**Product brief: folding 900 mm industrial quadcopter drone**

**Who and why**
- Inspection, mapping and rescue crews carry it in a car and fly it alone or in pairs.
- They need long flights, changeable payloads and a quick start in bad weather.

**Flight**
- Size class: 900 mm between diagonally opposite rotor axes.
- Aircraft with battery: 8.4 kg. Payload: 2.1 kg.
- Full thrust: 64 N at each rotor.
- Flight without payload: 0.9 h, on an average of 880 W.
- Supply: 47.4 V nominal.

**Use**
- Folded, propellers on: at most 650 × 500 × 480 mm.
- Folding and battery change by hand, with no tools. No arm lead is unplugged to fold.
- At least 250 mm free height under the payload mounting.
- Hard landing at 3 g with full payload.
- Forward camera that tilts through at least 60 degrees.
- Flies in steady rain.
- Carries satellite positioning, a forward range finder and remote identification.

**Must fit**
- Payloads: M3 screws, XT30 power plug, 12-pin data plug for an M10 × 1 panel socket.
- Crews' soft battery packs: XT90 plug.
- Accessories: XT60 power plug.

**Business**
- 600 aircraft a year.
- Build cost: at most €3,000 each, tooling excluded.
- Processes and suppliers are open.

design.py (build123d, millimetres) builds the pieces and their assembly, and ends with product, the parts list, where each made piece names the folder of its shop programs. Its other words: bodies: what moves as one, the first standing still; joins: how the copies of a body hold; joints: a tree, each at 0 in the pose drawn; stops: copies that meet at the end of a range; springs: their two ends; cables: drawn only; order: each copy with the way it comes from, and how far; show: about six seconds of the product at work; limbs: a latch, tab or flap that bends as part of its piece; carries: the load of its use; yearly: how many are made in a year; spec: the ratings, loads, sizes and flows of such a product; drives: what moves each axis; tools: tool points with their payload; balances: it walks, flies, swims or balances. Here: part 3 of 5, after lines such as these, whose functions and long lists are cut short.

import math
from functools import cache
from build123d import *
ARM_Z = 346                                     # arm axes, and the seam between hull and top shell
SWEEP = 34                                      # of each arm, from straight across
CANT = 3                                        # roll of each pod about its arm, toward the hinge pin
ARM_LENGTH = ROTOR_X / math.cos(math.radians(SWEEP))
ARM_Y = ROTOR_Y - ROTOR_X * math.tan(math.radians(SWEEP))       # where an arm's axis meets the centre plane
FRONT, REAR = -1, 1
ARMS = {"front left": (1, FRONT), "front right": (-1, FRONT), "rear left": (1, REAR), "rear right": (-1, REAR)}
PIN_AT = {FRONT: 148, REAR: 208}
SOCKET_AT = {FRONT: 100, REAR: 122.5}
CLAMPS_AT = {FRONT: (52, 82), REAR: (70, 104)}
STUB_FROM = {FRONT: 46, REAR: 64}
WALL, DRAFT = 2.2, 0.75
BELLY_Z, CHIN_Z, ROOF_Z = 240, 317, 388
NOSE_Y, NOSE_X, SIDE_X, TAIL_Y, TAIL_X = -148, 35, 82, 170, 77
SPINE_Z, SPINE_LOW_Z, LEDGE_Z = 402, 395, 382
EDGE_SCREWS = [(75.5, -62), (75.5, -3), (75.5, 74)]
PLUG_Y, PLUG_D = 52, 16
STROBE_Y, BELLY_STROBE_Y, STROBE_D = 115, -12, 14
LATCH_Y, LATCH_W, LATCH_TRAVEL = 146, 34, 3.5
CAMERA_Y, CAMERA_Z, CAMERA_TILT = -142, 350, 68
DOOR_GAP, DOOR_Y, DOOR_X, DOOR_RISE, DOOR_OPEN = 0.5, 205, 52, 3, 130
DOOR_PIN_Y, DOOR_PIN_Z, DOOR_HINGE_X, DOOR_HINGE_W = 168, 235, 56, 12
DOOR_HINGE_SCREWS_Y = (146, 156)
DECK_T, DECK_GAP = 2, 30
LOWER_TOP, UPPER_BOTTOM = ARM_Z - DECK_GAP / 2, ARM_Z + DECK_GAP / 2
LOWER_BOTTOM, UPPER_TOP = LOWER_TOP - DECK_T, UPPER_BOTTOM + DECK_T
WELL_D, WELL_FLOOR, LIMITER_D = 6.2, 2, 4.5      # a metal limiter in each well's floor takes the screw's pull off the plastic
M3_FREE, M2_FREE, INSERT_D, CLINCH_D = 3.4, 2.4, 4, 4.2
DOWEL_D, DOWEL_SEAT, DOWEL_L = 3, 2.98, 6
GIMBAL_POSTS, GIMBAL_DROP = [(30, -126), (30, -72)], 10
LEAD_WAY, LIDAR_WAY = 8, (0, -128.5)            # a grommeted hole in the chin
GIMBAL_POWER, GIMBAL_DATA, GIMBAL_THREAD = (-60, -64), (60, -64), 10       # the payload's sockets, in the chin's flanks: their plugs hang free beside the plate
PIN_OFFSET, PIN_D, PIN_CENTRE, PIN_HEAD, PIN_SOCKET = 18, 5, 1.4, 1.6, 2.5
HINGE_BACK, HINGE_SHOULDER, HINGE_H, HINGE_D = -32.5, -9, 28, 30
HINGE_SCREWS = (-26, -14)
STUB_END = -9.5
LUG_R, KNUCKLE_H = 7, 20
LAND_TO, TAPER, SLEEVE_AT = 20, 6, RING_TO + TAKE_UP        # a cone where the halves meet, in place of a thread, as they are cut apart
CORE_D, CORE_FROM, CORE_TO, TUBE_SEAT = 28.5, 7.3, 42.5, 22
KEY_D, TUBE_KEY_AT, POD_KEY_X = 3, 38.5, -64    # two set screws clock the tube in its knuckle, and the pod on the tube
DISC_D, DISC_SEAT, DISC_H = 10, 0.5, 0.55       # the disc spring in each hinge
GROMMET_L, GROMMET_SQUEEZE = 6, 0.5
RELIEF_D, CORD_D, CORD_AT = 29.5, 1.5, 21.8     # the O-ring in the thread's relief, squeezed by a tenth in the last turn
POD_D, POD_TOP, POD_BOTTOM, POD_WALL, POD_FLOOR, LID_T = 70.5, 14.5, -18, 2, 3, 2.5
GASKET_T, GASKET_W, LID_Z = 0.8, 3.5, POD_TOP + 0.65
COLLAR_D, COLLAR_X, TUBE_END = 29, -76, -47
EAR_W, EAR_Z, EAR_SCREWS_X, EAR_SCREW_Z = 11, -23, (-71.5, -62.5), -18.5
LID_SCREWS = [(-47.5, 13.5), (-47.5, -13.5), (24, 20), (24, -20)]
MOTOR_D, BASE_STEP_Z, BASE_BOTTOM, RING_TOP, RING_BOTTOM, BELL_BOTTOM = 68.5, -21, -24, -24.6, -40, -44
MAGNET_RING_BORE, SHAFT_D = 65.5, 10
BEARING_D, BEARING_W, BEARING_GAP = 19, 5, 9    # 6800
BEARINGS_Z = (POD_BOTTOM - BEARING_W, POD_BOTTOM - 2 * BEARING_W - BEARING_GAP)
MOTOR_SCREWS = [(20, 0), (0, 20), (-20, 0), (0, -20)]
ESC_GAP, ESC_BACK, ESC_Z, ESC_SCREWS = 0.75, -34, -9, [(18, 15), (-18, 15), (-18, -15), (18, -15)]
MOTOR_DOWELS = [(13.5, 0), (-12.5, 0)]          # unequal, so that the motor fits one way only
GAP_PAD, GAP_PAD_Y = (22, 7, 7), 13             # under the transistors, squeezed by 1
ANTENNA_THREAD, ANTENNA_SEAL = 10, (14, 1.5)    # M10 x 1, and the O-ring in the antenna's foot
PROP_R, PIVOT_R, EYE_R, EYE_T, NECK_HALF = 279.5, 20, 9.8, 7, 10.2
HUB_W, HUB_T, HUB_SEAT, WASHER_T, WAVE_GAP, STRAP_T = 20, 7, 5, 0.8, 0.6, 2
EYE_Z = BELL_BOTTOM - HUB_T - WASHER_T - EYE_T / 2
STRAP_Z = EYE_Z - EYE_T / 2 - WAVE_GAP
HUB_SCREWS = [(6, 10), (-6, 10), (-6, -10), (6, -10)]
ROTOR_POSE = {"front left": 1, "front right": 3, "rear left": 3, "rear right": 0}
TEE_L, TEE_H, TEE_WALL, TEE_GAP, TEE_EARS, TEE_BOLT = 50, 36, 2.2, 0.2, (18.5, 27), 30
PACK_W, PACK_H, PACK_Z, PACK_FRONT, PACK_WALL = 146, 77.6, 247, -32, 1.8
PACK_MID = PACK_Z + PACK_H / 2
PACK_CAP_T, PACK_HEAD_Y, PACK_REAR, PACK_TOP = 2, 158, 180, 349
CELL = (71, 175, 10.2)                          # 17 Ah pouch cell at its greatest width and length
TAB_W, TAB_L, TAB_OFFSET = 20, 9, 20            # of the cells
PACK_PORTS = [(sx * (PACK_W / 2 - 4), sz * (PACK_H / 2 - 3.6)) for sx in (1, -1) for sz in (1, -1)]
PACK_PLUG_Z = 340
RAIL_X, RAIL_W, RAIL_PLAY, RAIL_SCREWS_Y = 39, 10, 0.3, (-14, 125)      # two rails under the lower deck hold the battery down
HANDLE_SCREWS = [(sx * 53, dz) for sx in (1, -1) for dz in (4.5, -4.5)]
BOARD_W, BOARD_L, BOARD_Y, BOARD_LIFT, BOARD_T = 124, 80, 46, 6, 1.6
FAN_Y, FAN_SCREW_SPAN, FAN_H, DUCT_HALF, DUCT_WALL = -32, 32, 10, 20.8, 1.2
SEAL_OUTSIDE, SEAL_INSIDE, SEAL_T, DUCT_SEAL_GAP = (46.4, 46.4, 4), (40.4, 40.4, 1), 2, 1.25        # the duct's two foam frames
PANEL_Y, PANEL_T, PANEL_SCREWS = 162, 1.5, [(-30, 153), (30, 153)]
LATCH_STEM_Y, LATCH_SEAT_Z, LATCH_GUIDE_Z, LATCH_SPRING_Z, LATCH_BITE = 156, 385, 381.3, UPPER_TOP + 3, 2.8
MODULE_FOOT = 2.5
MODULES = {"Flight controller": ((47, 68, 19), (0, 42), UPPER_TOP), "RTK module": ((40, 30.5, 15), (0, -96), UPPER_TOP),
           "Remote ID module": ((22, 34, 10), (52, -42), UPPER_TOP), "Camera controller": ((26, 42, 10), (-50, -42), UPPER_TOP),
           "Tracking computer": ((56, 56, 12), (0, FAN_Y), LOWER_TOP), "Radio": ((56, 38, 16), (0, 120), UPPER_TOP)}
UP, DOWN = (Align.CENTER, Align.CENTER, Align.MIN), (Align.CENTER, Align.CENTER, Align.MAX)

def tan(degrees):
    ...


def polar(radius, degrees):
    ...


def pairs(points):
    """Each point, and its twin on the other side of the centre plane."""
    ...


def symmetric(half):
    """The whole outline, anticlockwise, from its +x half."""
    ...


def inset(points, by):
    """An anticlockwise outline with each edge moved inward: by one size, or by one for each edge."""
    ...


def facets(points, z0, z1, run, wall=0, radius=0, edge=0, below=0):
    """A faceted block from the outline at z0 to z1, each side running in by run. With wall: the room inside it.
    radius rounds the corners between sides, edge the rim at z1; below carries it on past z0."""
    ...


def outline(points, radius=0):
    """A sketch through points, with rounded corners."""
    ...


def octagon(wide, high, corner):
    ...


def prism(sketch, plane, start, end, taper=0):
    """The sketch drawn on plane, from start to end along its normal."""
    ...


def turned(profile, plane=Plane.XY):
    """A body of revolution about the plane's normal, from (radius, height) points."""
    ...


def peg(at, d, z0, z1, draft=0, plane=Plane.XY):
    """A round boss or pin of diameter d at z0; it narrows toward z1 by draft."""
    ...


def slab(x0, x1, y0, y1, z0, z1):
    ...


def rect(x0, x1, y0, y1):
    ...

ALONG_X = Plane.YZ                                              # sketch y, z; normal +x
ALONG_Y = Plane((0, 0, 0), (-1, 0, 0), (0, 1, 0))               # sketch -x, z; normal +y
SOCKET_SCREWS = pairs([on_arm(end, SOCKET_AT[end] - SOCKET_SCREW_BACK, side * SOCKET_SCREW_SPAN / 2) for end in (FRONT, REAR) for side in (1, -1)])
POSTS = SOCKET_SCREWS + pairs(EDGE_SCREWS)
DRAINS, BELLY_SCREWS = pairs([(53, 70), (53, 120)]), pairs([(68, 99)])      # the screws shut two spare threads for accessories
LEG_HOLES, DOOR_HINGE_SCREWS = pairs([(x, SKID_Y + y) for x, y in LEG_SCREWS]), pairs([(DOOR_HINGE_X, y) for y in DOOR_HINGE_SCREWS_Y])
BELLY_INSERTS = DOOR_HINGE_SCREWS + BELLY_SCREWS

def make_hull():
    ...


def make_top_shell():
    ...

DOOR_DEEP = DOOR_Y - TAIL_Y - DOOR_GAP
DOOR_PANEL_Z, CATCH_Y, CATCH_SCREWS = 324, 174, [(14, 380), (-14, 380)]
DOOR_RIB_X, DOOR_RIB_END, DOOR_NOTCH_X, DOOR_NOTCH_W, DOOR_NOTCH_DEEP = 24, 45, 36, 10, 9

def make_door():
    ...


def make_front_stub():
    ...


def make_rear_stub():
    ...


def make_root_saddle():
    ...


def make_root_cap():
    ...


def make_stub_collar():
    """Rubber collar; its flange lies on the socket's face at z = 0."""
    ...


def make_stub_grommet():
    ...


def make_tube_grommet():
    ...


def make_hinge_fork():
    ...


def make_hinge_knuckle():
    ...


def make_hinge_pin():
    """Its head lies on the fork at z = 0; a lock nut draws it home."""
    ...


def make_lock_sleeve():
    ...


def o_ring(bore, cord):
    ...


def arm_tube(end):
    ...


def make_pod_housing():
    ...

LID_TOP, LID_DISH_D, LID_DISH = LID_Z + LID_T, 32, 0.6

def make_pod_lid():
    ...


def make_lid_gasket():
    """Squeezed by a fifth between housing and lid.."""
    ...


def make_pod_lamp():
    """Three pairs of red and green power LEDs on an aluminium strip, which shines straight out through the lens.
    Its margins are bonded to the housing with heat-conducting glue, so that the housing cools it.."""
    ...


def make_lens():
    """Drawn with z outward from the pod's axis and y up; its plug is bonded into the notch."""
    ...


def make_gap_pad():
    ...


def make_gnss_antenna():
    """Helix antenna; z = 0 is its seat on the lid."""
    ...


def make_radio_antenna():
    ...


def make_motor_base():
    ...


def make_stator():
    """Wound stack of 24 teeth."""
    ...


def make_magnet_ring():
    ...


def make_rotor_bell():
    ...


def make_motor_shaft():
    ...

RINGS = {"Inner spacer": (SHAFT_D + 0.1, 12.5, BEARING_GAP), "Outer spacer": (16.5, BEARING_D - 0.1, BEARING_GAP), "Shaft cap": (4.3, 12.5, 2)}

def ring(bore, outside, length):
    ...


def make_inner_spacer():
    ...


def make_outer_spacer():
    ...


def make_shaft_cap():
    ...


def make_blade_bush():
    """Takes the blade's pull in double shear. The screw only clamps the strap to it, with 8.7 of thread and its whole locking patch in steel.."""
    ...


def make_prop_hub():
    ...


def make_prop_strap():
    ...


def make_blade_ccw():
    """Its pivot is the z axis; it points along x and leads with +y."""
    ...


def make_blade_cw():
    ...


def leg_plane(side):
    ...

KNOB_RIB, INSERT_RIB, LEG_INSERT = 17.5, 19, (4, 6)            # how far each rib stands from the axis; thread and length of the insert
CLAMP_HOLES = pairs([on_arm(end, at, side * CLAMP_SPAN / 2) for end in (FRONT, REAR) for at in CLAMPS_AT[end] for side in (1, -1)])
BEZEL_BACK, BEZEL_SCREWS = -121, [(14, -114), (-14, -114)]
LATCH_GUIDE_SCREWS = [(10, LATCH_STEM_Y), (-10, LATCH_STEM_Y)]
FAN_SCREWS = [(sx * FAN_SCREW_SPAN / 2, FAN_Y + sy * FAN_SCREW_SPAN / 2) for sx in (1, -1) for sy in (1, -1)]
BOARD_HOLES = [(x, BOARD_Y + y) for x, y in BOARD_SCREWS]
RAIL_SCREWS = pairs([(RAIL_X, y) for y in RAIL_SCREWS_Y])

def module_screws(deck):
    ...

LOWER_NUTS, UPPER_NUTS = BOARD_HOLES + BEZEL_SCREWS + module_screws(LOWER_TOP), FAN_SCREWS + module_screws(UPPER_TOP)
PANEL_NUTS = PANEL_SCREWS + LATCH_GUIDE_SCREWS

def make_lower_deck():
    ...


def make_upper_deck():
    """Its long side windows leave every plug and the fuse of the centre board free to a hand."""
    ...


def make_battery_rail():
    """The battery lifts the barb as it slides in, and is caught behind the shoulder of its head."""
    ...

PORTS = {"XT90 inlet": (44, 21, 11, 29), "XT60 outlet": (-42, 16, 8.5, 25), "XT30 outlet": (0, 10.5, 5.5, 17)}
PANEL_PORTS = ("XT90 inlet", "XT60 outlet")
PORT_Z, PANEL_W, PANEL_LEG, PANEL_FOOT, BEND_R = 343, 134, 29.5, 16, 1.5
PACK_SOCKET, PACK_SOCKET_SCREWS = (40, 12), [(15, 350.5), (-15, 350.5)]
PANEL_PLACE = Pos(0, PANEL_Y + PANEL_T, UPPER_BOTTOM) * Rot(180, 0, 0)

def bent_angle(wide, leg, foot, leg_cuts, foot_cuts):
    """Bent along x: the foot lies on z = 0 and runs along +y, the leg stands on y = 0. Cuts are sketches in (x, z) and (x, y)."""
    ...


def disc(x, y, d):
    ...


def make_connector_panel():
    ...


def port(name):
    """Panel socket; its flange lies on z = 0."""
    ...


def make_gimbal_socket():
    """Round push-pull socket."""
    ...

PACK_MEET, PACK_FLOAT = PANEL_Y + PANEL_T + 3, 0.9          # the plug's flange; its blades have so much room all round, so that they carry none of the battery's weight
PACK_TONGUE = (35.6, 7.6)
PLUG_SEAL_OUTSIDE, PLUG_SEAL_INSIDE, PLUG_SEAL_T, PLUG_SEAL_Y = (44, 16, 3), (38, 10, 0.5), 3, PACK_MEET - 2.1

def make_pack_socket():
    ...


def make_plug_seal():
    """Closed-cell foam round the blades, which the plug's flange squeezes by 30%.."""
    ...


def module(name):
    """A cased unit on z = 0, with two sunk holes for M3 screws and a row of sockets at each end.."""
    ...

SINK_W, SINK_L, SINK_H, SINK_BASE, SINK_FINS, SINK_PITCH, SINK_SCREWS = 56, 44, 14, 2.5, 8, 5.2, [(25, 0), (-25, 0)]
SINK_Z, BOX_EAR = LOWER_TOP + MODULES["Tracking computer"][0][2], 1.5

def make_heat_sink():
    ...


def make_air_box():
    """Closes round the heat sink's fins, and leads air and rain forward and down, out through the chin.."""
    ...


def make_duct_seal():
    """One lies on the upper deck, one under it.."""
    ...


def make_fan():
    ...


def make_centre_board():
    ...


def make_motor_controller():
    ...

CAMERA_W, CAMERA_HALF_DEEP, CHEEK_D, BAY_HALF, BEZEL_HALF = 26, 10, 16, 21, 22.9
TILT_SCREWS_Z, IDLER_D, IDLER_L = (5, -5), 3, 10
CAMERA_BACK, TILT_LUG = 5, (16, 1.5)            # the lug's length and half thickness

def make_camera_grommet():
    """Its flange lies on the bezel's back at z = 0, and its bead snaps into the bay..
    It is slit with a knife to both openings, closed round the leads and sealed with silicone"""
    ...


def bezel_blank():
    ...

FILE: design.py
@cache
def make_camera_bezel():
    deck_top = LOWER_TOP - CAMERA_Z
    with BuildPart() as part:
        add(bezel_blank())
        add(peg((0, 0), IDLER_D + 0.1, -30, 0, plane=ALONG_X), mode=Mode.SUBTRACT)
        add([peg((0, z), M2_FREE, 0, 30, plane=ALONG_X) for z in TILT_SCREWS_Z], mode=Mode.SUBTRACT)
        add([peg((x, y - CAMERA_Y), M3_FREE, deck_top - 1, deck_top + 4) for x, y in BEZEL_SCREWS], mode=Mode.SUBTRACT)
    return part.part


@cache
def make_camera_housing():
    deep = CAMERA_HALF_DEEP
    with BuildPart() as part:
        add(prism(outline(octagon(CAMERA_W, CAMERA_W, 4)), ALONG_Y, -deep, CAMERA_BACK + 1))
        chamfer(part.faces().sort_by(Axis.Y)[0].edges(), 1.8)
        add(turned([(0, -deep), (10, -deep), (10, -deep - 2), (9, -deep - 3), (0, -deep - 3)], ALONG_Y))
        add(peg((0, 0), CHEEK_D, 0.3 - BAY_HALF, 1 - CAMERA_W / 2, plane=ALONG_X))
        add(slab(0.8 - BAY_HALF, 5 - BAY_HALF, 0, TILT_LUG[0], -TILT_LUG[1], TILT_LUG[1]))
        add(prism(outline(rect(-9.7, 9.7, -9.7, 9.7), 1.5), ALONG_Y, 2.5 - deep, deep), mode=Mode.SUBTRACT)
        add(peg((0, 0), 15.4, -20, 0, plane=ALONG_Y), mode=Mode.SUBTRACT)
        add(peg((0, 0), IDLER_D + 0.1, -CAMERA_W, IDLER_L - BEZEL_HALF, plane=ALONG_X), mode=Mode.SUBTRACT)
        add(tilt_shaft(9, 0.1), mode=Mode.SUBTRACT)
    return part.part


def tilt_shaft(start, play=0):
    """The tilt motor's 4 mm shaft, with its flat.."""
    return peg((0, 0), 4 + play, start, CAMERA_W / 2, plane=ALONG_X) - slab(0, 20, -5, 5, 1.5 + play / 2, 5)


@cache
def make_camera():
    with BuildPart() as part:
        add(prism(outline(rect(-9.5, 9.5, -9.5, 9.5), 1.5), ALONG_Y, 2.5 - CAMERA_HALF_DEEP, CAMERA_BACK))
        add(turned([(0, -7), (7.5, -7), (7.5, -15), (7, -15.6), (5.6, -15.6), (5.2, -14.8), (3, -15.7), (0, -16)], ALONG_Y))
    return part.part


@cache
def make_tilt_rotor():
    with BuildPart() as part:
        add(turned([(0, CAMERA_W / 2), (CHEEK_D / 2 - 1, CAMERA_W / 2), (CHEEK_D / 2, CAMERA_W / 2 + 1), (CHEEK_D / 2, 17.5), (5.05, 17.5), (5.05, 14.4), (0, 14.4)], ALONG_X))
        add(tilt_shaft(10))
    return part.part


@cache
def make_tilt_stator():
    with BuildPart() as part:
        add(turned([(0, 14.5), (5, 14.5), (5, 17.6), (CHEEK_D / 2, 17.6), (CHEEK_D / 2, BAY_HALF), (0, BAY_HALF)], ALONG_X))
        add([peg((0, z), 2, BAY_HALF - 3, BAY_HALF, plane=ALONG_X) for z in TILT_SCREWS_Z], mode=Mode.SUBTRACT)
    return part.part


# ======== Under the nose
PLATE_TOP, LIDAR_BACK, LIDAR_Z = CHIN_Z - GIMBAL_DROP, -148.5, 307
BRACKET_Z = PLATE_TOP - DECK_T - PANEL_T
LIDAR_SCREWS, LIDAR_LEAD_Z, LIDAR_FEET = [(11, 312), (-11, 312)], 311.5, [(10, -138), (-10, -138)]
LIDAR_BRACKET = (32, 13, 15)                    # wide, leg, foot
PAYLOAD_HOLES = pairs([(22.5, -121.5), (22.5, -76.5), (31, -108), (31, -90), (12, -64), (29, -150)])       # M3 payload holes


@cache
def make_gimbal_plate():
    with BuildPart() as part:
        with BuildSketch():
            add(outline(symmetric([(19, LIDAR_BACK + 4), (20, -155.5), (34.5, -155.5), (42, -131), (42, -72), (30, -57)]), 2))
            add(outline(rect(-15, 15, -120, -78), 8), mode=Mode.SUBTRACT)
            with Locations(*pairs(GIMBAL_POSTS), *PAYLOAD_HOLES):
                Circle(M3_FREE / 2, mode=Mode.SUBTRACT)
            with Locations(*LIDAR_FEET):
                Circle(CLINCH_D / 2, mode=Mode.SUBTRACT)
        extrude(amount=DECK_T)
    return part.part


def lidar_bracket_cuts():
    return [disc(0, LIDAR_LEAD_Z - BRACKET_Z, 5), *(disc(x, z - BRACKET_Z, M2_FREE) for x, z in LIDAR_SCREWS)], [disc(x, y - LIDAR_BACK, M3_FREE) for x, y in LIDAR_FEET]


@cache
def make_lidar_bracket():
    return bent_angle(*LIDAR_BRACKET, *lidar_bracket_cuts())


@cache
def make_lidar():
    face = LIDAR_BACK - 13.5
    with BuildPart() as part:
        add(prism(outline(octagon(35, 18.5, 3.5), 3).moved(Pos(0, LIDAR_Z)), ALONG_Y, face, LIDAR_BACK))
        for side in (1, -1):                    # sender's and receiver's windows
            add(prism(outline(rect(side * 0.5, side * 16, LIDAR_Z - 7.7, LIDAR_Z + 7.7), 3.5), ALONG_Y, face, face + 0.8), mode=Mode.SUBTRACT)
        add([peg(at, 2, LIDAR_BACK - 5, LIDAR_BACK, plane=ALONG_Y) for at in LIDAR_SCREWS], mode=Mode.SUBTRACT)
    return part.part


@cache
def make_lead_grommet():
    """Its flange lies on z = 0, and its bead snaps behind the wall.."""
    r = LEAD_WAY / 2 + 0.2
    with BuildPart() as part:
        add(turned([(2.25, -3.8), (r - 0.7, -3.8), (r + 0.4, -2.8), (r + 0.4, -2.6), (r, -2.2), (r, 0), (5.5, 0), (5.2, 1.2), (2.25, 1.2)]))
    return part.part


@cache
def make_strobe():
    """Its flange lies on z = 0."""
    with BuildPart() as part:
        add(turned([(0, -4), (STROBE_D / 2 - 0.1, -4), (STROBE_D / 2 - 0.1, 0), (10.5, 0), (10, 1.2), (0, 1.2)]))
        add(Solid.make_sphere(7.5, Plane((0, 0, 2)), 0, 90))
        Cylinder(7.5, 2, align=UP)
    return part.part


@cache
def make_side_plug():
    """Its flange lies on the side wall at z = 0, and its bead snaps behind it."""
    r = PLUG_D / 2 + 0.3
    with BuildPart() as part:
        add(turned([(0, -0.6), (r - 2, -0.6), (r - 1.8, -4.4), (r - 0.6, -4.4), (r + 0.4, -3.1), (r + 0.4, -2.8), (r, -2.3), (r, 0), (10, 0), (9.4, 1.4), (7.6, 1.4), (7.3, 0.7), (6.7, 0.7), (6.4, 1.4), (0, 1.4)]))
    return part.part


# ======== Door fittings
def about_door_pin(y, z):
    """Where a point of the shut door lies when the door is open."""
    p = Vector(y - DOOR_PIN_Y, z - DOOR_PIN_Z).rotate(Axis.Z, -DOOR_OPEN)
    return DOOR_PIN_Y + p.X, DOOR_PIN_Z + p.Y


DOOR_HINGE_T = 5

@cache
def make_door_hinge():
    """Its toe is the door's stop."""
    sole = lambda far: about_door_pin(TAIL_Y + DOOR_GAP + far, BELLY_Z + far * DOOR_RISE / DOOR_DEEP)
    toe, foot, start = sole(7), BELLY_Z - DOOR_HINGE_T, DOOR_HINGE_SCREWS_Y[0] - 5
    with BuildPart() as part:
        with BuildSketch(mode=Mode.PRIVATE) as side:
            add(outline([(start, BELLY_Z), (start, foot), (160.5, foot), (162.5, toe[1]), toe, sole(-1.5), (DOOR_PIN_Y, DOOR_PIN_Z), (DOOR_PIN_Y, BELLY_Z - 0.5), (DOOR_PIN_Y - 2.5, BELLY_Z)]))
            fillet(side.vertices().filter_by(lambda v: abs(v.X - 160.5) < 0.01), 2.1)
            with Locations((DOOR_PIN_Y, DOOR_PIN_Z)):
                Circle(4.5)
                Circle(DOWEL_SEAT / 2, mode=Mode.SUBTRACT)
        add(prism(side.sketch_local, ALONG_X, -DOOR_HINGE_W / 2, DOOR_HINGE_W / 2))
        add([peg((0, y), M3_FREE, foot, BELLY_Z) for y in DOOR_HINGE_SCREWS_Y], mode=Mode.SUBTRACT)
    return part.part


CATCH_Z = LATCH_SEAT_Z + 2.6                    # the edge that the latch's barb stands behind


@cache
def make_notch_seal():
    """Slides into a notch of the door's rim, whose outside is z = 0..
    Its skin is slit with a knife from the open edge, and closes round a pair of leads or on itself"""
    plan = lambda by: outline(rect(-DOOR_NOTCH_W / 2 - by, DOOR_NOTCH_W / 2 + by, -DOOR_NOTCH_DEEP, DOOR_NOTCH_DEEP + by), 3 + by)
    with BuildPart() as part:
        add([prism(plan(0.6), Plane.XY, -0.8, 0), prism(plan(0.1), Plane.XY, 0, WALL), prism(plan(1.5), Plane.XY, WALL, WALL + 1)])
        add(prism(plan(-1.2), Plane.XY, 0, WALL + 1), mode=Mode.SUBTRACT)
        split(bisect_by=ALONG_Y)
    return part.part


@cache
def make_door_catch():
    with BuildPart() as part:
        with BuildSketch():
            add(outline(rect(-18, 18, 376, 391.5), 2))
            add(outline(rect(-8, 8, LATCH_SEAT_Z - LATCH_TRAVEL - 1.5, CATCH_Z), 0.8), mode=Mode.SUBTRACT)
            with Locations(*CATCH_SCREWS):
                Circle(M2_FREE / 2, mode=Mode.SUBTRACT)
        extrude(amount=PANEL_T)
    return part.part


@cache
def make_latch():
    """Pressed down against its spring, its barb drops out of the door's catch."""
    under, barb = SPINE_LOW_Z - WALL, CATCH_Y + PANEL_T + 0.2
    with BuildPart() as part:
        add(prism(outline(rect(-LATCH_W / 2, LATCH_W / 2, LATCH_Y, TAIL_Y - 0.8), 1), Plane.XY, under - 0.4, SPINE_LOW_Z))
        add(facets(rect(-10, 10, LATCH_Y + 6, LATCH_Y + 13), SPINE_LOW_Z, SPINE_LOW_Z + 2.2, 0.8))
        with Locations((0, LATCH_Y + 9.5, SPINE_LOW_Z + 2.2)), GridLocations(3, 0, 5, 1):
            Box(1.4, 4, 1.2)
        add(slab(-20, 20, LATCH_Y + 4, TAIL_Y - 3.5, under - 2, under))                 # stops under the roof, and hands the door's pull to the rear wall
        add(slab(-7, 7, LATCH_STEM_Y - 6, LATCH_STEM_Y + 6, LATCH_SEAT_Z, under))
        ramp = [(barb + 7.5, CATCH_Z - 0.5), (barb + 0.7, CATCH_Z + LATCH_BITE)]
        hook = [(LATCH_STEM_Y, LATCH_SEAT_Z), (barb + 7.5, LATCH_SEAT_Z), *ramp, (barb, CATCH_Z + LATCH_BITE), (barb, CATCH_Z - 0.3), (LATCH_STEM_Y, CATCH_Z - 0.3)]
        add(prism(outline(hook), ALONG_X, -7, 7))
        add(peg((0, LATCH_STEM_Y), 6, UPPER_TOP + LATCH_TRAVEL, LATCH_SEAT_Z))
    return part.part


TRAY_WALL, TRAY_HALF, TRAY_FRONT, TRAY_KNEE_Z, TRAY_RIM_Z, TRAY_FLARE = 1.4, 16.5, 144, 374, 386.5, (7.5, 3)       # the flare sideways and forward
GUTTER_Y, GUTTER_HALF, GUTTER_Z, GUTTER_FALL, SPOUT, SPOUT_D = (165.2, 177.5), 72, 358, 3, (65.5, 172.5), 4.5


def funnel(wall=0):
    """Under the latch, and wider than its opening in the roof."""
    plan, (side, ahead) = inset(rect(-TRAY_HALF, TRAY_HALF, TRAY_FRONT, GUTTER_Y[0] + TRAY_WALL), wall), TRAY_FLARE
    return [facets(plan, UPPER_TOP + wall, TRAY_KNEE_Z, 0), facets(plan, TRAY_KNEE_Z, TRAY_RIM_Z, [-ahead, -side, 0, -side])]


def gutter(wall=0):
    """Under the joint between roof and door; its floor falls to both ends."""
    (front, rear), x, z = GUTTER_Y, GUTTER_HALF, GUTTER_Z + wall
    plan = outline(inset(symmetric([(x, front), (x, rear - 6.5), (x - 4.5, rear)]), wall))
    side = outline([(0, z), *symmetric([(x, z - GUTTER_FALL), (x, UPPER_TOP)])])
    return prism(plan, Plane.XY, z - GUTTER_FALL, UPPER_TOP) & prism(side, ALONG_Y, front, rear)


@cache
def make_latch_guide():
    """Guides the latch's stem, and is the roof over the tail's connectors: rain that passes the latch or the door's joint
    leaves by two spouts beyond all plugs, and runs down the door's sloping floor and out under the tail.."""
    mouth = TRAY_HALF - TRAY_WALL
    with BuildPart() as part:
        add([*funnel(), gutter()])
        add([peg(at, SPOUT_D + 2 * TRAY_WALL, GUTTER_Z, GUTTER_Z - 8) for at in pairs([SPOUT])])
        add([*funnel(TRAY_WALL), gutter(TRAY_WALL)], mode=Mode.SUBTRACT)
        add([peg(at, SPOUT_D, GUTTER_Z, GUTTER_Z - 8) for at in pairs([SPOUT])], mode=Mode.SUBTRACT)
        add(slab(-mouth, mouth, GUTTER_Y[0] - 1, TAIL_Y, UPPER_TOP + TRAY_WALL, TRAY_RIM_Z), mode=Mode.SUBTRACT)       # the funnel is open toward the gutter
        add([peg((0, LATCH_STEM_Y), 12.5, UPPER_TOP, LATCH_SPRING_Z), *(peg(at, 6.5, UPPER_TOP, LATCH_SPRING_Z) for at in LATCH_GUIDE_SCREWS)])      # seats of spring and screws
        add(peg((0, LATCH_STEM_Y), 9, UPPER_TOP, LATCH_GUIDE_Z))
        add([peg((0, LATCH_STEM_Y), 6.3, UPPER_TOP, LATCH_GUIDE_Z), *(peg(at, M3_FREE, UPPER_TOP, LATCH_SPRING_Z) for at in LATCH_GUIDE_SCREWS)], mode=Mode.SUBTRACT)
    return part.part


LATCH_SPRING = dict(wire=0.9, outer=11.5, active_coils=4, free_length=25, fitted_length=LATCH_SEAT_Z - LATCH_SPRING_Z)      # 7 N shut, 11 N to open


def make_latch_spring():
    return ring(LATCH_SPRING["outer"] - 2 * LATCH_SPRING["wire"], LATCH_SPRING["outer"], LATCH_SPRING["fitted_length"])


# ======== Battery, drawn with z = 0 at the middle of its height
PACK_CORNER, PORT_DEEP, CAP_CHAMFER, HEAD_FLOOR = 4, 9, 0.8, 3


def pack_section():
    """Extruded case: two shallow bands in each side, and a screw port in each corner."""
    x, z = PACK_W / 2, PACK_H / 2
    with BuildSketch(mode=Mode.PRIVATE) as section:
        add(outline(rect(-x, x, -z, z), PACK_CORNER))
        with Locations(*pairs([(x, 17), (x, -17)])):
            Rectangle(0.6, 10, mode=Mode.SUBTRACT)
        add(outline(rect(PACK_WALL - x + 0.3, x - PACK_WALL - 0.3, PACK_WALL - z, z - PACK_WALL), 2), mode=Mode.SUBTRACT)
        for px, pz in PACK_PORTS:
            add(outline(rect(px - math.copysign(2.5, px), px + math.copysign(2.9, px), pz - math.copysign(3, pz), pz + math.copysign(2.8, pz)), 1.5))
        with Locations(*PACK_PORTS):
            Circle(1.25, mode=Mode.SUBTRACT)
    return section.sketch_local


@cache
def make_pack_case():
    with BuildPart() as part:
        add(prism(pack_section(), ALONG_Y, PACK_FRONT, PACK_HEAD_Y))
        for start, way in ((PACK_FRONT, 1), (PACK_HEAD_Y, -1)):
            add([peg(at, 3, start, start + way * PORT_DEEP, plane=ALONG_Y) for at in PACK_PORTS], mode=Mode.SUBTRACT)
    return part.part


@cache
def make_pack_cap():
    with BuildPart() as part:
        with BuildSketch():
            RectangleRounded(PACK_W, PACK_H, PACK_CORNER)
            with Locations(*PACK_PORTS):
                Circle(M3_FREE / 2, mode=Mode.SUBTRACT)
        extrude(amount=PACK_CAP_T)
        chamfer(part.faces().sort_by(Axis.Z)[0].outer_wire().edges(), CAP_CHAMFER)
    return part.part


# The head is drawn with z rearward, as the aircraft's y, and y up.
HEAD_WALL, HEAD_RIM, PLUG_SCREWS, GAUGE_Y = 2, PACK_MEET + 2, [(25.5, 52), (-25.5, 52)], 15
BMS_FACE, BMS_SCREWS = PACK_REAR - 8, [(42, 0), (-42, 0)]


def head_blocks(wall=0):
    soft = {} if wall else dict(radius=2.5, edge=0.8)
    top = PACK_TOP - PACK_MID
    return [facets(rect(-PACK_W / 2, PACK_W / 2, -PACK_H / 2, PACK_H / 2), PACK_HEAD_Y, HEAD_RIM, 0.2, wall, **({} if wall else dict(radius=PACK_CORNER))),
            facets(octagon(PACK_W - 6, PACK_H - 9, 11), HEAD_RIM - 0.5, PACK_REAR, 9, wall, below=2 if wall else 0),
            facets(rect(-32, 32, 22, top), HEAD_RIM, PACK_REAR + 1, 0.5, wall, below=11 if wall else 0, **soft)]


@cache
def head_room():
    with BuildPart(mode=Mode.PRIVATE) as room:
        add(head_blocks(HEAD_WALL))
    return room.part


@cache
def head_holes():
    """What opens to the rear."""
    holes = [peg(at, 6.2, HEAD_RIM + 1, PACK_HEAD_Y + HEAD_FLOOR, 0.5) for at in PACK_PORTS] + [peg(at, LIMITER_D, PACK_HEAD_Y, PACK_HEAD_Y + 4) for at in PACK_PORTS]
    holes += [peg(at, 2.45, PACK_REAR, PACK_REAR - 8, 0.5) for at in HANDLE_SCREWS]
    holes += [peg((22, GAUGE_Y), 9.4, PACK_REAR - HEAD_WALL, PACK_REAR)] + [peg((9 - 8 * k, GAUGE_Y), 3.2, PACK_REAR - HEAD_WALL, PACK_REAR) for k in range(5)]
    holes += [facets(rect(-26, 26, 30, 58), PACK_REAR + 1.1, PACK_REAR + 0.4, 0.4)]
    holes += [facets(rect(-28, 28, GAUGE_Y - 6, GAUGE_Y + 6), PACK_REAR + 0.1, PACK_REAR - 0.5, 0.1, radius=5.5)]       # sunk field round button and gauge
    return holes + [facets(rect(4 * k - 0.9, 4 * k + 0.9, -16, 6), PACK_REAR + 0.1, PACK_REAR - 0.6, 0.2) for k in range(-7, 8)]


@cache
def make_pack_head():
    with BuildPart() as part:
        add(head_blocks())
        add(head_room(), mode=Mode.SUBTRACT)
        for at in PACK_PORTS:
            add(peg(at, 9.4, HEAD_RIM - 1, PACK_HEAD_Y, 0.5) & head_blocks()[0])
        add([peg(at, 5.8, PACK_REAR - 1, PACK_REAR - 9.5, 0.5) for at in HANDLE_SCREWS])
        for at, start in [(at, HEAD_RIM) for at in PLUG_SCREWS] + [(at, BMS_FACE) for at in BMS_SCREWS]:
            add(peg(at, 4.8, PACK_REAR - 0.8, start, 0.5))
            add(peg(at, 1.8, start, start + 5.6), mode=Mode.SUBTRACT)
        add(head_holes(), mode=Mode.SUBTRACT)
    return part.part


@cache
def make_pack_plug():
    y = PACK_PLUG_Z - PACK_MID
    with BuildPart() as part:
        add(slab(-31, 31, PACK_H / 2 + 0.3, PACK_TOP - PACK_MID - 0.5, PACK_MEET, HEAD_RIM))
        add(slab(-29.7, 29.7, PACK_H / 2 - 1.6, PACK_H / 2 + 0.4, PACK_HEAD_Y + 0.2, HEAD_RIM))       # closes the head's slot
        add(slab(-PACK_TONGUE[0] / 2, PACK_TONGUE[0] / 2, y - PACK_TONGUE[1] / 2, y + PACK_TONGUE[1] / 2, PACK_MEET - 9.5, HEAD_RIM + 4))
        chamfer(part.faces().filter_by(Plane.XY).sort_by(Axis.Z)[0].edges(), 1.2)
        add([peg(at, M2_FREE, PACK_MEET, HEAD_RIM) for at in PLUG_SCREWS], mode=Mode.SUBTRACT)
    return part.part


@cache
def make_pack_board():
    """Management board with its switching transistors, button and five gauge lamps."""
    with BuildPart() as part:
        add(slab(-46, 46, -20, 21, BMS_FACE - 1.6, BMS_FACE))
        add(slab(-34, 34, -18, 8, BMS_FACE - 7, BMS_FACE - 1.6))
        add([peg((22, GAUGE_Y), 9, BMS_FACE, PACK_REAR + 0.3)] + [peg((9 - 8 * k, GAUGE_Y), 3, BMS_FACE, PACK_REAR) for k in range(5)])
        add([peg(at, M2_FREE, BMS_FACE - 2, BMS_FACE) for at in BMS_SCREWS], mode=Mode.SUBTRACT)
    return part.part


HANDLE_W, HANDLE_T, HANDLE_R, HANDLE_FOOT, HANDLE_KNEE, HANDLE_HIGH, HANDLE_ANGLE, HANDLE_HOLE = 18, 2, 3, 58, 45, 20, 60, 3.2


@cache
def make_pack_handle():
    """Its feet lie on z = 0."""
    shoulder, shift = HANDLE_KNEE - HANDLE_HIGH / tan(HANDLE_ANGLE), HANDLE_T * tan(HANDLE_ANGLE / 2)
    under = [(HANDLE_FOOT, 0), (HANDLE_KNEE, 0), (shoulder, HANDLE_HIGH)]
    over = [(shoulder + shift, HANDLE_HIGH + HANDLE_T), (HANDLE_KNEE + shift, HANDLE_T), (HANDLE_FOOT, HANDLE_T)]
    with BuildPart() as part:
        with BuildSketch(mode=Mode.PRIVATE) as strip:
            add(outline(symmetric(under) + list(reversed(symmetric(over[::-1])))))
            for corner, radius in ((under[1], HANDLE_R + HANDLE_T), (under[2], HANDLE_R), (over[0], HANDLE_R + HANDLE_T), (over[1], HANDLE_R)):
                fillet(strip.vertices().filter_by(lambda v: math.dist((abs(v.X), v.Y), corner) < 0.01), radius)
        add(prism(strip.sketch_local, Plane.XZ, -HANDLE_W / 2, HANDLE_W / 2))
        add([peg(at, HANDLE_HOLE, 0, HANDLE_T) for at in HANDLE_SCREWS], mode=Mode.SUBTRACT)
    return part.part


# The twelve cells stand on edge in one stack, between two foam pads, and have room to swell by a twelfth. The stack slides into the case between two shims, which are then drawn out.
# Lengthwise it is squeezed between two end pads: one lies on the lined cap, the other on the tab holder, which stands on the shoulder inside the head.
PAD, PAD_T, COVER_T, LINER_T = (60, 160, 5), 12, 0.5, 1
END_PAD, END_PAD_T, END_GAP, END_SLOT = (125, 69, 2), 4, 2.5, (4, TAB_W + 1, 1)
CELLS_Y, STACK_HALF = PACK_FRONT + COVER_T + END_GAP + CELL[1] / 2, 6 * CELL[2]
CELLS_X = [(k + 0.5) * CELL[2] - STACK_HALF for k in range(12)]
TABS = [(x, way * TAB_OFFSET) for x in CELLS_X for way in (1, -1)]
LINER, COVER, CAP_LINER = (2 * STACK_HALF + 4, CELL[1] + 4, 2), (CELL[0], CELL[1], 2), (130, CELL[0] + 1, 2)
HOLDER_Y, HOLDER_T, HOLDER_RIB, HOLDER_SLOT = CELLS_Y + CELL[1] / 2 + END_GAP, 2, (1.4, 4), (1.6, TAB_W + 1)


@cache
def make_cell():
    """Pouch cell with both tabs at one end."""
    with BuildPart() as part:
        Box(*CELL)
        chamfer(part.edges().filter_by(Axis.Y), 1)
        with Locations(*pairs([(TAB_OFFSET, (CELL[1] + TAB_L) / 2)])):
            Box(TAB_W, TAB_L, 0.4)
    return part.part


def blanked(size, thickness):
    """Foam or film round the cells."""
    with BuildPart() as part:
        with BuildSketch():
            RectangleRounded(*size)
        extrude(amount=thickness)
    return part.part


@cache
def make_cell_pad():
    return blanked(PAD, PAD_T)


@cache
def make_cell_liner():
    """Insulates the stack from the case's top or bottom."""
    return blanked(LINER, LINER_T)


@cache
def make_cell_cover():
    """Insulates an outer cell's face."""
    return blanked(COVER, COVER_T)


@cache
def make_cap_liner():
    """Insulates the cells' bottom seams from the cap."""
    return blanked(CAP_LINER, COVER_T)


@cache
def make_end_pad():
    """Firm closed-cell foam, slotted for the tabs."""
    with BuildPart() as part:
        with BuildSketch():
            RectangleRounded(*END_PAD)
            with Locations(*TABS):
                RectangleRounded(*END_SLOT, mode=Mode.SUBTRACT)
        extrude(amount=END_PAD_T)
    return part.part


@cache
def make_tab_holder():
    """Each tab stands through a slot of its own, with a rib between it and the next. The rim hands the stack's weight to the head, 600 N at 20 g,
    so that tabs, straps and board carry none.."""
    plan, high, (rib, rib_high) = rect(-END_PAD[0] / 2, END_PAD[0] / 2, -CELL[0] / 2, CELL[0] / 2), HEAD_RIM - HEAD_WALL - HOLDER_Y, HOLDER_RIB
    with BuildPart() as part:
        add(facets(plan, 0, high, 0.2, radius=3))
        add(facets(inset(plan, HOLDER_T + 0.2), HOLDER_T, high, -0.2, radius=1), mode=Mode.SUBTRACT)
        for x in CELLS_X[1:]:
            add(facets(rect(x - (CELL[2] + rib) / 2, x - (CELL[2] - rib) / 2, 1 - CELL[0] / 2, CELL[0] / 2 - 1), HOLDER_T, HOLDER_T + rib_high, 0.1))
        with BuildSketch(), Locations(*TABS):
            Rectangle(*HOLDER_SLOT)
        extrude(amount=HOLDER_T, mode=Mode.SUBTRACT)
    return part.part


# ======== Standard parts
HEADS = {"ISO4762": {2: (3.8, 2), 2.5: (4.5, 2.5), 3: (5.5, 3)}, "ISO7380": {2.5: (4.7, 1.4), 3: (5.7, 1.65), 4: (7.6, 2.2)},
         "ISO10642": {2: (4.5, 1.24)}, "TAPPING": {2.2: (4.2, 1.83), 2.9: (5.5, 2.41)}}


@cache
def screw(name):
    standard, size = name.split()
    d, length = map(float, size.lstrip("M").split("x"))
    across, high = HEADS[standard][d]
    r, rim = d / 2, across / 2
    head = {"ISO4762": [(r, 0), (rim, 0), (rim, high * 0.9), (rim * 0.9, high), (0, high)],
            "ISO7380": [(r, 0), (rim, 0), (rim, high * 0.15), (rim * 0.88, high * 0.45), (rim * 0.68, high * 0.78), (rim * 0.42, high), (0, high)],
            "ISO10642": [(r, -high), (rim, 0), (0, 0)],
            "TAPPING": [(r, 0), (rim, 0), (rim, high * 0.55), (rim * 0.65, high), (0, high)]}[standard]
    point = 0.8 * d if standard == "TAPPING" else 0.12 * d
    with BuildPart() as part:
        add(turned([(0, -length), (r - min(point, 0.4 * d), -length), (r, point - length), *head]))
        with BuildSketch(Plane.XY.offset(head[-1][1])):
            RegularPolygon(d / 3, 6, major_radius=False)
        extrude(amount=-0.6 * high, mode=Mode.SUBTRACT)
    return part.part


@cache
def set_screw(d, length):
    with BuildPart() as part:
        Cylinder(d / 2, length, align=DOWN)
        chamfer(part.edges().filter_by(GeomType.CIRCLE), 0.3)
        with BuildSketch():
            RegularPolygon(d / 4, 6, major_radius=False)
        extrude(amount=-length / 2, mode=Mode.SUBTRACT)
    return part.part


@cache
def hexagon(flats, high, bore, collar=0):
    """Nut or standoff on z = 0; a lock nut has a collar."""
    with BuildPart() as part:
        with BuildSketch():
            RegularPolygon(flats / 2, 6, major_radius=False)
        extrude(amount=high)
        if collar:
            Cylinder(flats / 2 - 0.2, high + collar, align=UP)
        Cylinder(bore / 2, high + collar, align=UP, mode=Mode.SUBTRACT)
    return part.part


@cache
def insert(d, length):
    with BuildPart() as part:
        add(turned(rect(d / 2, d / 2 + 0.5, -length, 0)))
    return part.part


@cache
def make_clinch_nut():
    """Its body stands on z = 0; its knurled shank is pressed into the sheet."""
    with BuildPart() as part:
        add(turned([(1.5, -0.9), (CLINCH_D / 2, -0.9), (CLINCH_D / 2, 0), (3.15, 0), (3.15, 1.5), (1.5, 1.5)]))
    return part.part


@cache
def dowel(d, length):
    with BuildPart() as part:
        Cylinder(d / 2, length, align=UP)
        chamfer(part.edges().filter_by(GeomType.CIRCLE), 0.3)
    return part.part


# ======== Places
def hand(arm):
    """+1 where the hinge pin lies on the arm's left, seen outward; those rotors turn clockwise from above."""
    side, end = ARMS[arm]
    return -side * end


def along_arm(arm, at):
    side, end = ARMS[arm]
    x, y = polar(1, SWEEP)
    return Location(Plane((0, end * ARM_Y, ARM_Z), (side * x, end * y, 0), (0, 0, 1))) * Pos(at, 0, 0)


FLIP, TO_X, TO_Y, TO_FRONT = Rot(180, 0, 0), Location(ALONG_X), Location(ALONG_Y), Rot(90, 0, 0)
PIVOT = {arm: along_arm(arm, PIN_AT[end]) for arm, (_, end) in ARMS.items()}
HINGE = {arm: PIVOT[arm] * Rot(0 if hand(arm) > 0 else 180, 0, 0) for arm in ARMS}
PIN = {arm: PIVOT[arm] * Pos(0, hand(arm) * PIN_OFFSET, 0) for arm in ARMS}
POD = {arm: along_arm(arm, ARM_LENGTH) * Rot(-CANT * hand(arm), 0, 0) for arm in ARMS}
TUBE = {arm: PIVOT[arm] * Rot(-CANT * hand(arm), 0, 0) for arm in ARMS}
ROTOR = {arm: POD[arm] * Rot(0, 0, 90 + ROTOR_POSE[arm]) for arm in ARMS}
BLADES = {arm: [ROTOR[arm] * Rot(0, 0, turn) * Pos(PIVOT_R, 0, 0) for turn in (0, 180)] for arm in ARMS}
EYES = [eye for arm in ARMS for eye in BLADES[arm]]
CLAMPS = [along_arm(arm, at) for arm, (_, end) in ARMS.items() for at in CLAMPS_AT[end]]
FRONT_ARMS, REAR_ARMS = ([arm for arm, (_, end) in ARMS.items() if end == which] for which in (FRONT, REAR))
LEGS = [Location(leg_plane(side)) for side in (1, -1)]
TEES = [leg * TO_X for leg in LEGS]
TEE_BOLTS = {"ear": [Pos(side * TEE_EARS[0], TEE_EARS[1]) for side in (1, -1)], "skid": Pos(0, 0), "strut": Pos(0, TEE_BOLT)}
CAMERA, PACK = Pos(0, CAMERA_Y, CAMERA_Z), Pos(0, 0, PACK_MID)
HEAD = PACK * TO_Y
BOARD = Pos(0, BOARD_Y, LOWER_TOP + BOARD_LIFT)
CELL_PLACES = [PACK * Pos(x, CELLS_Y, 0) * Rot(0, 90, 0) for x in CELLS_X]
PORT_PLACES = {name: Pos(PORTS[name][0], PANEL_Y - 2, PORT_Z) * TO_Y for name in PANEL_PORTS}       # their flanges lie behind the panel: a plug has 32 of straight room inside the shut door
CHIN_PORT, CHIN_SOCKET = (Pos(*at, CHIN_Z) * FLIP * Rot(0, 0, 90) for at in (GIMBAL_POWER, GIMBAL_DATA))
CHIN_PORT_SCREWS = [CHIN_PORT * Pos(side * PORTS["XT30 outlet"][3] / 2, 0, 0) for side in (1, -1)]
KNOB_SEAT, INSERT_SEAT = (rib - 0.44 for rib in (KNOB_RIB, INSERT_RIB))        # on the leg socket's drafted ribs


def module_place(name):
    _, at, z = MODULES[name]
    return Pos(*at, z)


def at_height(points, z, turn=Location()):
    return [Pos(x, y, z) * turn for x, y in points]


NUTS = {"Lower deck-1": at_height(LOWER_NUTS, LOWER_BOTTOM, FLIP), "Upper deck-1": at_height(UPPER_NUTS, UPPER_BOTTOM, FLIP),
        "Connector panel-1": at_height(PANEL_NUTS, UPPER_BOTTOM - PANEL_T, FLIP), "Gimbal plate-1": at_height(LIDAR_FEET, PLATE_TOP)}

if __name__ == "__main__":
    assembly = Compound(children=[
        Pos(0, 0, 0) * make_hull(),  # Hull-1
        Pos(0, 0, 0) * make_top_shell(),  # Top shell-1
        Pos(0, 0, 0) * make_door(),  # Door-1
        *[at * screw("ISO7380 M3x10") for at in at_height(POSTS, UPPER_TOP + WELL_FLOOR)],  # Shell screw
        *[at * screw("ISO7380 M3x10") for at in at_height(SOCKET_SCREWS, LOWER_BOTTOM - WELL_FLOOR, FLIP)],  # Hull screw
        *[at * ring(3.2, LIMITER_D, WELL_FLOOR) for at in at_height(POSTS, UPPER_TOP) + at_height(SOCKET_SCREWS, LOWER_BOTTOM, FLIP)],  # Shell limiter
        *[at * insert(3, 5) for at in at_height(BELLY_INSERTS, BELLY_Z, FLIP)],  # Belly insert
        *[Pos(side * SIDE_X, PLUG_Y, ARM_Z) * Rot(0, side * 90, 0) * make_side_plug() for side in (1, -1)],  # Side plug
        *[at * make_strobe() for at in (Pos(0, STROBE_Y, SPINE_LOW_Z), Pos(0, BELLY_STROBE_Y, BELLY_Z) * FLIP)],  # Strobe
        *[Pos(side * DOOR_HINGE_X, 0, 0) * make_door_hinge() for side in (1, -1)],  # Door hinge
        *[at * screw("ISO7380 M3x10") for at in at_height(DOOR_HINGE_SCREWS, BELLY_Z - DOOR_HINGE_T, FLIP)],  # Door hinge screw
        *[at * screw("ISO7380 M3x6") for at in at_height(BELLY_SCREWS, BELLY_Z, FLIP)],  # Belly screw
        *[Pos(side * DOOR_HINGE_X - 10, DOOR_PIN_Y, DOOR_PIN_Z) * TO_X * dowel(3, 20) for side in (1, -1)],  # Door pin
        Pos(0, CATCH_Y, 0) * TO_Y * make_door_catch(),  # Door catch-1
        *[Pos(side * DOOR_NOTCH_X, TAIL_Y + DOOR_GAP, BELLY_Z) * Rot(math.degrees(math.atan2(DOOR_RISE, DOOR_DEEP)), 0, 0) * make_notch_seal() for side in (1, -1)],  # Notch seal
        *[Pos(x, CATCH_Y, z) * TO_FRONT * screw("TAPPING 2.2x6.5") for x, z in CATCH_SCREWS],  # Catch screw
        Pos(0, 0, 0) * make_latch(),  # Latch-1
        Pos(0, 0, 0) * make_latch_guide(),  # Latch guide-1
        Pos(0, LATCH_STEM_Y, LATCH_SPRING_Z) * make_latch_spring(),  # Latch spring-1
        *[at * screw("ISO7380 M3x8") for at in at_height(LATCH_GUIDE_SCREWS, LATCH_SPRING_Z)],  # Guide screw

        Pos(0, 0, LOWER_BOTTOM) * make_lower_deck(),  # Lower deck-1

        Pos(0, 0, UPPER_BOTTOM) * make_upper_deck(),  # Upper deck-1
        *[at * make_clinch_nut() for places in NUTS.values() for at in places],  # Clinch nut
        *[at * hexagon(5, DECK_GAP, 3) for at in at_height(POSTS, LOWER_TOP, Rot(0, 0, 30))],  # Deck post
        *[at * screw("ISO7380 M3x8") for at in at_height(pairs(EDGE_SCREWS), LOWER_BOTTOM, FLIP)],  # Post screw
        *[at * FLIP * make_root_saddle() for at in CLAMPS],  # Root saddle
        *[at * make_root_cap() for at in CLAMPS],  # Root cap
        *[at * Pos(0, 0, -DECK_GAP / 2) * dowel(DOWEL_D, DOWEL_L) for at in CLAMPS[1::2]],  # Saddle dowel
        *[at * screw("ISO7380 M3x8") for at in at_height(CLAMP_HOLES, LOWER_BOTTOM, FLIP)],  # Saddle screw
        *[at * screw("ISO7380 M3x25") for at in at_height(CLAMP_HOLES, UPPER_TOP)],  # Cap screw
        *[Pos(side * RAIL_X, 0, 0) * make_battery_rail() for side in (1, -1)],  # Battery rail
        *[at * insert(3, 4) for at in at_height(RAIL_SCREWS, LOWER_BOTTOM)],  # Rail insert
        *[at * screw("ISO7380 M3x5") for at in at_height(RAIL_SCREWS, LOWER_TOP)],  # Rail screw

        BOARD * make_centre_board(),  # Centre board-1
        *[at * ring(3.2, 6, BOARD_LIFT) for at in at_height(BOARD_HOLES, LOWER_TOP)],  # Board spacer
        *[at * screw("ISO7380 M3x12") for at in at_height(BOARD_HOLES, LOWER_TOP + BOARD_LIFT + BOARD_T)],  # Board screw
        module_place("Flight controller") * module("Flight controller"),  # Flight controller-1
        module_place("RTK module") * module("RTK module"),  # RTK module-1
        module_place("Remote ID module") * module("Remote ID module"),  # Remote ID module-1
        module_place("Camera controller") * module("Camera controller"),  # Camera controller-1
        module_place("Tracking computer") * module("Tracking computer"),  # Tracking computer-1
        module_place("Radio") * module("Radio"),  # Radio-1
        *[at * screw("ISO7380 M3x6") for z in (LOWER_TOP, UPPER_TOP) for at in at_height(module_screws(z), z + MODULE_FOOT)],  # Module screw
        Pos(0, FAN_Y, SINK_Z) * make_heat_sink(),  # Heat sink-1
        Pos(0, 0, 0) * make_air_box(),  # Air box-1
        *[Pos(x, FAN_Y + y, SINK_Z + SINK_BASE + BOX_EAR) * screw("ISO7380 M3x8") for x, y in SINK_SCREWS],  # Sink screw
        *[Pos(0, FAN_Y, z) * make_duct_seal() for z in (UPPER_TOP, UPPER_BOTTOM - SEAL_T)],  # Duct seal
        Pos(0, FAN_Y, UPPER_TOP) * make_fan(),  # Fan-1
        *[at * screw("ISO7380 M3x14") for at in at_height(FAN_SCREWS, UPPER_TOP + FAN_H)],  # Fan screw
        PANEL_PLACE * make_connector_panel(),  # Connector panel-1
        *[at * screw("ISO7380 M3x6") for at in at_height(PANEL_SCREWS, UPPER_TOP)],  # Panel screw
        Pos(0, 0, 0) * make_pack_socket(),  # Battery socket-1
        Pos(0, PLUG_SEAL_Y, PACK_PLUG_Z) * TO_Y * make_plug_seal(),  # Plug seal-1
        *[Pos(x, PANEL_Y, z) * TO_FRONT * screw("ISO7380 M2.5x4") for x, z in PACK_SOCKET_SCREWS],  # Socket screw
        PORT_PLACES["XT90 inlet"] * port("XT90 inlet"),  # XT90 inlet-1
        PORT_PLACES["XT60 outlet"] * port("XT60 outlet"),  # XT60 outlet-1
        *[PORT_PLACES[name] * Pos(side * PORTS[name][3] / 2, 0, 2 + PANEL_T) * screw("ISO7380 M2.5x6") for name in PANEL_PORTS for side in (1, -1)],  # Port screw
        *[PORT_PLACES[name] * Pos(side * PORTS[name][3] / 2, 0, -2) * hexagon(5, 2, 2.5) for name in PANEL_PORTS for side in (1, -1)],  # Port nut
        CHIN_PORT * port("XT30 outlet"),  # XT30 outlet-1
        *[at * Pos(0, 0, 2) * screw("ISO7380 M2.5x8") for at in CHIN_PORT_SCREWS],  # Outlet screw
        *[at * Pos(0, 0, -WALL - 2) * Rot(0, 0, 30) * hexagon(5, 2, 2.5) for at in CHIN_PORT_SCREWS],  # Outlet nut
        CHIN_SOCKET * make_gimbal_socket(),  # Gimbal socket-1
        CHIN_SOCKET * Pos(0, 0, -WALL - 5) * hexagon(16, 5, GIMBAL_THREAD),  # Socket nut-1

        CAMERA * make_camera_bezel(),  # Camera bezel-1
        CAMERA * make_camera_housing(),  # Camera housing-1
        CAMERA * make_camera(),  # Camera-1
        CAMERA * make_tilt_stator(),  # Tilt stator-1
        CAMERA * make_tilt_rotor(),  # Tilt rotor-1
        CAMERA * TO_X * Pos(0, 0, -BEZEL_HALF) * dowel(IDLER_D, IDLER_L),  # Idler pin-1
        *[CAMERA * TO_X * Pos(0, z, BEZEL_HALF) * screw("ISO4762 M2x4") for z in TILT_SCREWS_Z],  # Tilt screw
        *[at * screw("ISO7380 M3x8") for at in at_height(BEZEL_SCREWS, LOWER_TOP + 3)],  # Bezel screw
        Pos(0, BEZEL_BACK, CAMERA_Z) * TO_Y * make_camera_grommet(),  # Camera grommet-1
        Pos(*LIDAR_WAY, CHIN_Z) * FLIP * make_lead_grommet(),  # Lead grommet-1
        Pos(0, 0, PLATE_TOP - DECK_T) * make_gimbal_plate(),  # Gimbal plate-1
        *[at * hexagon(5, GIMBAL_DROP, 3) for at in at_height(pairs(GIMBAL_POSTS), PLATE_TOP)],  # Gimbal post
        *[at * ring(3.2, 9, 0.8) for at in at_height(pairs(GIMBAL_POSTS), CHIN_Z + WALL)],  # Chin washer
        *[at * screw("ISO7380 M3x8") for at in at_height(pairs(GIMBAL_POSTS), CHIN_Z + WALL + 0.8)],  # Chin screw
        *[at * screw("ISO7380 M3x6") for at in at_height(pairs(GIMBAL_POSTS), PLATE_TOP - DECK_T, FLIP)],  # Gimbal screw
        Pos(0, LIDAR_BACK, BRACKET_Z) * make_lidar_bracket(),  # Lidar bracket-1
        Pos(0, 0, 0) * make_lidar(),  # Lidar-1
        *[Pos(x, LIDAR_BACK + PANEL_T, z) * TO_Y * screw("ISO4762 M2x5") for x, z in LIDAR_SCREWS],  # Lidar screw
        *[at * screw("ISO7380 M3x6") for at in at_height(LIDAR_FEET, BRACKET_Z, FLIP)],  # Bracket screw

        *[PIVOT[arm] * Pos(STUB_END, 0, 0) * make_front_stub() for arm in FRONT_ARMS],  # Front stub
        *[PIVOT[arm] * Pos(STUB_END, 0, 0) * make_rear_stub() for arm in REAR_ARMS],  # Rear stub
        *[along_arm(arm, SOCKET_AT[end]) * TO_X * make_stub_collar() for arm, (_, end) in ARMS.items()],  # Stub collar
        *[along_arm(arm, STUB_FROM[end] + GROMMET_L / 2) * TO_X * make_stub_grommet() for arm, (_, end) in ARMS.items()],  # Stub grommet
        *[POD[arm] * Pos(TUBE_END - GROMMET_L / 2 - 1, 0, 0) * TO_X * make_tube_grommet() for arm in ARMS],  # Tube grommet
        *[HINGE[arm] * make_hinge_fork() for arm in ARMS],  # Hinge fork
        *[PIVOT[arm] * turn * Pos(x, 0, HINGE_H / 2) * screw("ISO7380 M3x6") for arm in ARMS for turn in (Location(), FLIP) for x in HINGE_SCREWS],  # Fork screw
        *[HINGE[arm] * make_hinge_knuckle() for arm in ARMS],  # Hinge knuckle
        *[HINGE[arm] * Pos(0, PIN_OFFSET, KNUCKLE_H / 2 - DISC_SEAT) * ring(5.2, DISC_D, DISC_H) for arm in ARMS],  # Hinge spring
        *[PIN[arm] * Pos(0, 0, HINGE_H / 2) * make_hinge_pin() for arm in ARMS],  # Hinge pin
        *[PIN[arm] * FLIP * Pos(0, 0, HINGE_H / 2) * hexagon(7, 3.2, 4, 1.8) for arm in ARMS],  # Pin nut
        *[PIVOT[arm] * Pos(SLEEVE_AT, 0, 0) * TO_X * make_lock_sleeve() for arm in ARMS],  # Lock sleeve
        *[PIVOT[arm] * Pos(CORD_AT, 0, 0) * TO_X * o_ring(RELIEF_D, CORD_D) for arm in ARMS],  # Sleeve ring
        *[TUBE[arm] * Pos(TUBE_SEAT, 0, 0) * TO_X * arm_tube(FRONT) for arm in FRONT_ARMS],  # Front tube
        *[TUBE[arm] * Pos(TUBE_SEAT, 0, 0) * TO_X * arm_tube(REAR) for arm in REAR_ARMS],  # Rear tube
        *[at * set_screw(KEY_D, 4) for arm in ARMS for at in (TUBE[arm] * Pos(TUBE_KEY_AT, 0, CORE_D / 2 - 0.1), POD[arm] * Pos(POD_KEY_X, 0, COLLAR_D / 2))],  # Key screw

        *[POD[arm] * make_pod_housing() for arm in ARMS],  # Pod housing
        *[POD[arm] * Pos(x, -EAR_W / 2, EAR_SCREW_Z) * TO_FRONT * screw("ISO4762 M3x10") for arm in ARMS for x in EAR_SCREWS_X],  # Collar screw
        *[POD[arm] * make_pod_lid() for arm in ARMS],  # Pod lid
        *[POD[arm] * Pos(0, 0, POD_TOP) * make_lid_gasket() for arm in ARMS],  # Lid gasket
        *[POD[arm] * at * screw("ISO10642 M2x8") for arm in ARMS for at in at_height(LID_SCREWS, LID_TOP)],  # Lid screw
        *[POD[arm] * TO_X * make_lens() for arm in FRONT_ARMS],  # Red lens
        *[POD[arm] * TO_X * make_lens() for arm in REAR_ARMS],  # Green lens
        *[POD[arm] * TO_X * make_pod_lamp() for arm in ARMS],  # Pod lamp
        *[POD[arm] * Pos(0, 0, LID_TOP - LID_DISH) * make_gnss_antenna() for arm in FRONT_ARMS],  # GNSS antenna
        *[POD[arm] * Pos(0, 0, LID_TOP - LID_DISH) * make_radio_antenna() for arm in REAR_ARMS],  # Radio antenna
        *[POD[arm] * Pos(0, 0, LID_TOP - LID_DISH + 0.4 * ANTENNA_SEAL[1]) * o_ring(*ANTENNA_SEAL) for arm in ARMS],  # Antenna seal
        *[POD[arm] * Pos(0, 0, LID_Z - 5) * hexagon(16, 5, ANTENNA_THREAD) for arm in ARMS],  # Antenna nut
        *[POD[arm] * Pos(0, side * GAP_PAD_Y, POD_BOTTOM + POD_FLOOR) * make_gap_pad() for arm in ARMS for side in (1, -1)],  # Gap pad
        *[POD[arm] * Pos(0, 0, ESC_Z) * make_motor_controller() for arm in ARMS],  # Motor controller
        *[POD[arm] * at * screw("ISO7380 M3x6") for arm in ARMS for at in at_height(ESC_SCREWS, ESC_Z + BOARD_T)],  # Controller screw
        *[POD[arm] * make_motor_base() for arm in ARMS],  # Motor base
        *[POD[arm] * at * dowel(DOWEL_D, DOWEL_L) for arm in ARMS for at in at_height(MOTOR_DOWELS, POD_BOTTOM - 3.5)],  # Motor dowel
        *[POD[arm] * at * screw("ISO7380 M3x8") for arm in ARMS for at in at_height(MOTOR_SCREWS, POD_BOTTOM + POD_FLOOR)],  # Motor screw
        *[POD[arm] * make_stator() for arm in ARMS],  # Stator
        *[POD[arm] * Pos(0, 0, z) * ring(13.1, BEARING_D, BEARING_W) for arm in ARMS for z in BEARINGS_Z],  # Bearing outer ring
        *[POD[arm] * Pos(0, 0, z) * ring(SHAFT_D, 12.9, BEARING_W) for arm in ARMS for z in BEARINGS_Z],  # Bearing inner ring
        *[POD[arm] * Pos(0, 0, BEARINGS_Z[1] + BEARING_W) * make_outer_spacer() for arm in ARMS],  # Outer spacer
        *[POD[arm] * Pos(0, 0, BEARINGS_Z[1] + BEARING_W) * make_inner_spacer() for arm in ARMS],  # Inner spacer
        *[ROTOR[arm] * make_motor_shaft() for arm in ARMS],  # Motor shaft
        *[ROTOR[arm] * Pos(0, 0, POD_BOTTOM) * make_shaft_cap() for arm in ARMS],  # Shaft cap
        *[ROTOR[arm] * Pos(0, 0, POD_BOTTOM + RINGS["Shaft cap"][2]) * screw("ISO7380 M4x10") for arm in ARMS],  # Shaft screw
        *[ROTOR[arm] * make_rotor_bell() for arm in ARMS],  # Rotor bell
        *[ROTOR[arm] * make_magnet_ring() for arm in ARMS],  # Magnet ring

        *[ROTOR[arm] * make_prop_hub() for arm in ARMS],  # Propeller hub
        *[ROTOR[arm] * at * screw("ISO7380 M3x10") for arm in ARMS for at in at_height(HUB_SCREWS, BELL_BOTTOM - HUB_SEAT, FLIP)],  # Hub screw
        *[ROTOR[arm] * Pos(0, 0, STRAP_Z - STRAP_T) * make_prop_strap() for arm in ARMS],  # Propeller strap
        *[eye * Pos(0, 0, EYE_Z) * make_blade_cw() for arm in ARMS if hand(arm) > 0 for eye in BLADES[arm]],  # Clockwise blade
        *[eye * Pos(0, 0, EYE_Z) * make_blade_ccw() for arm in ARMS if hand(arm) < 0 for eye in BLADES[arm]],  # Anticlockwise blade
        *[eye * Pos(0, 0, STRAP_Z) * make_blade_bush() for eye in EYES],  # Blade bush
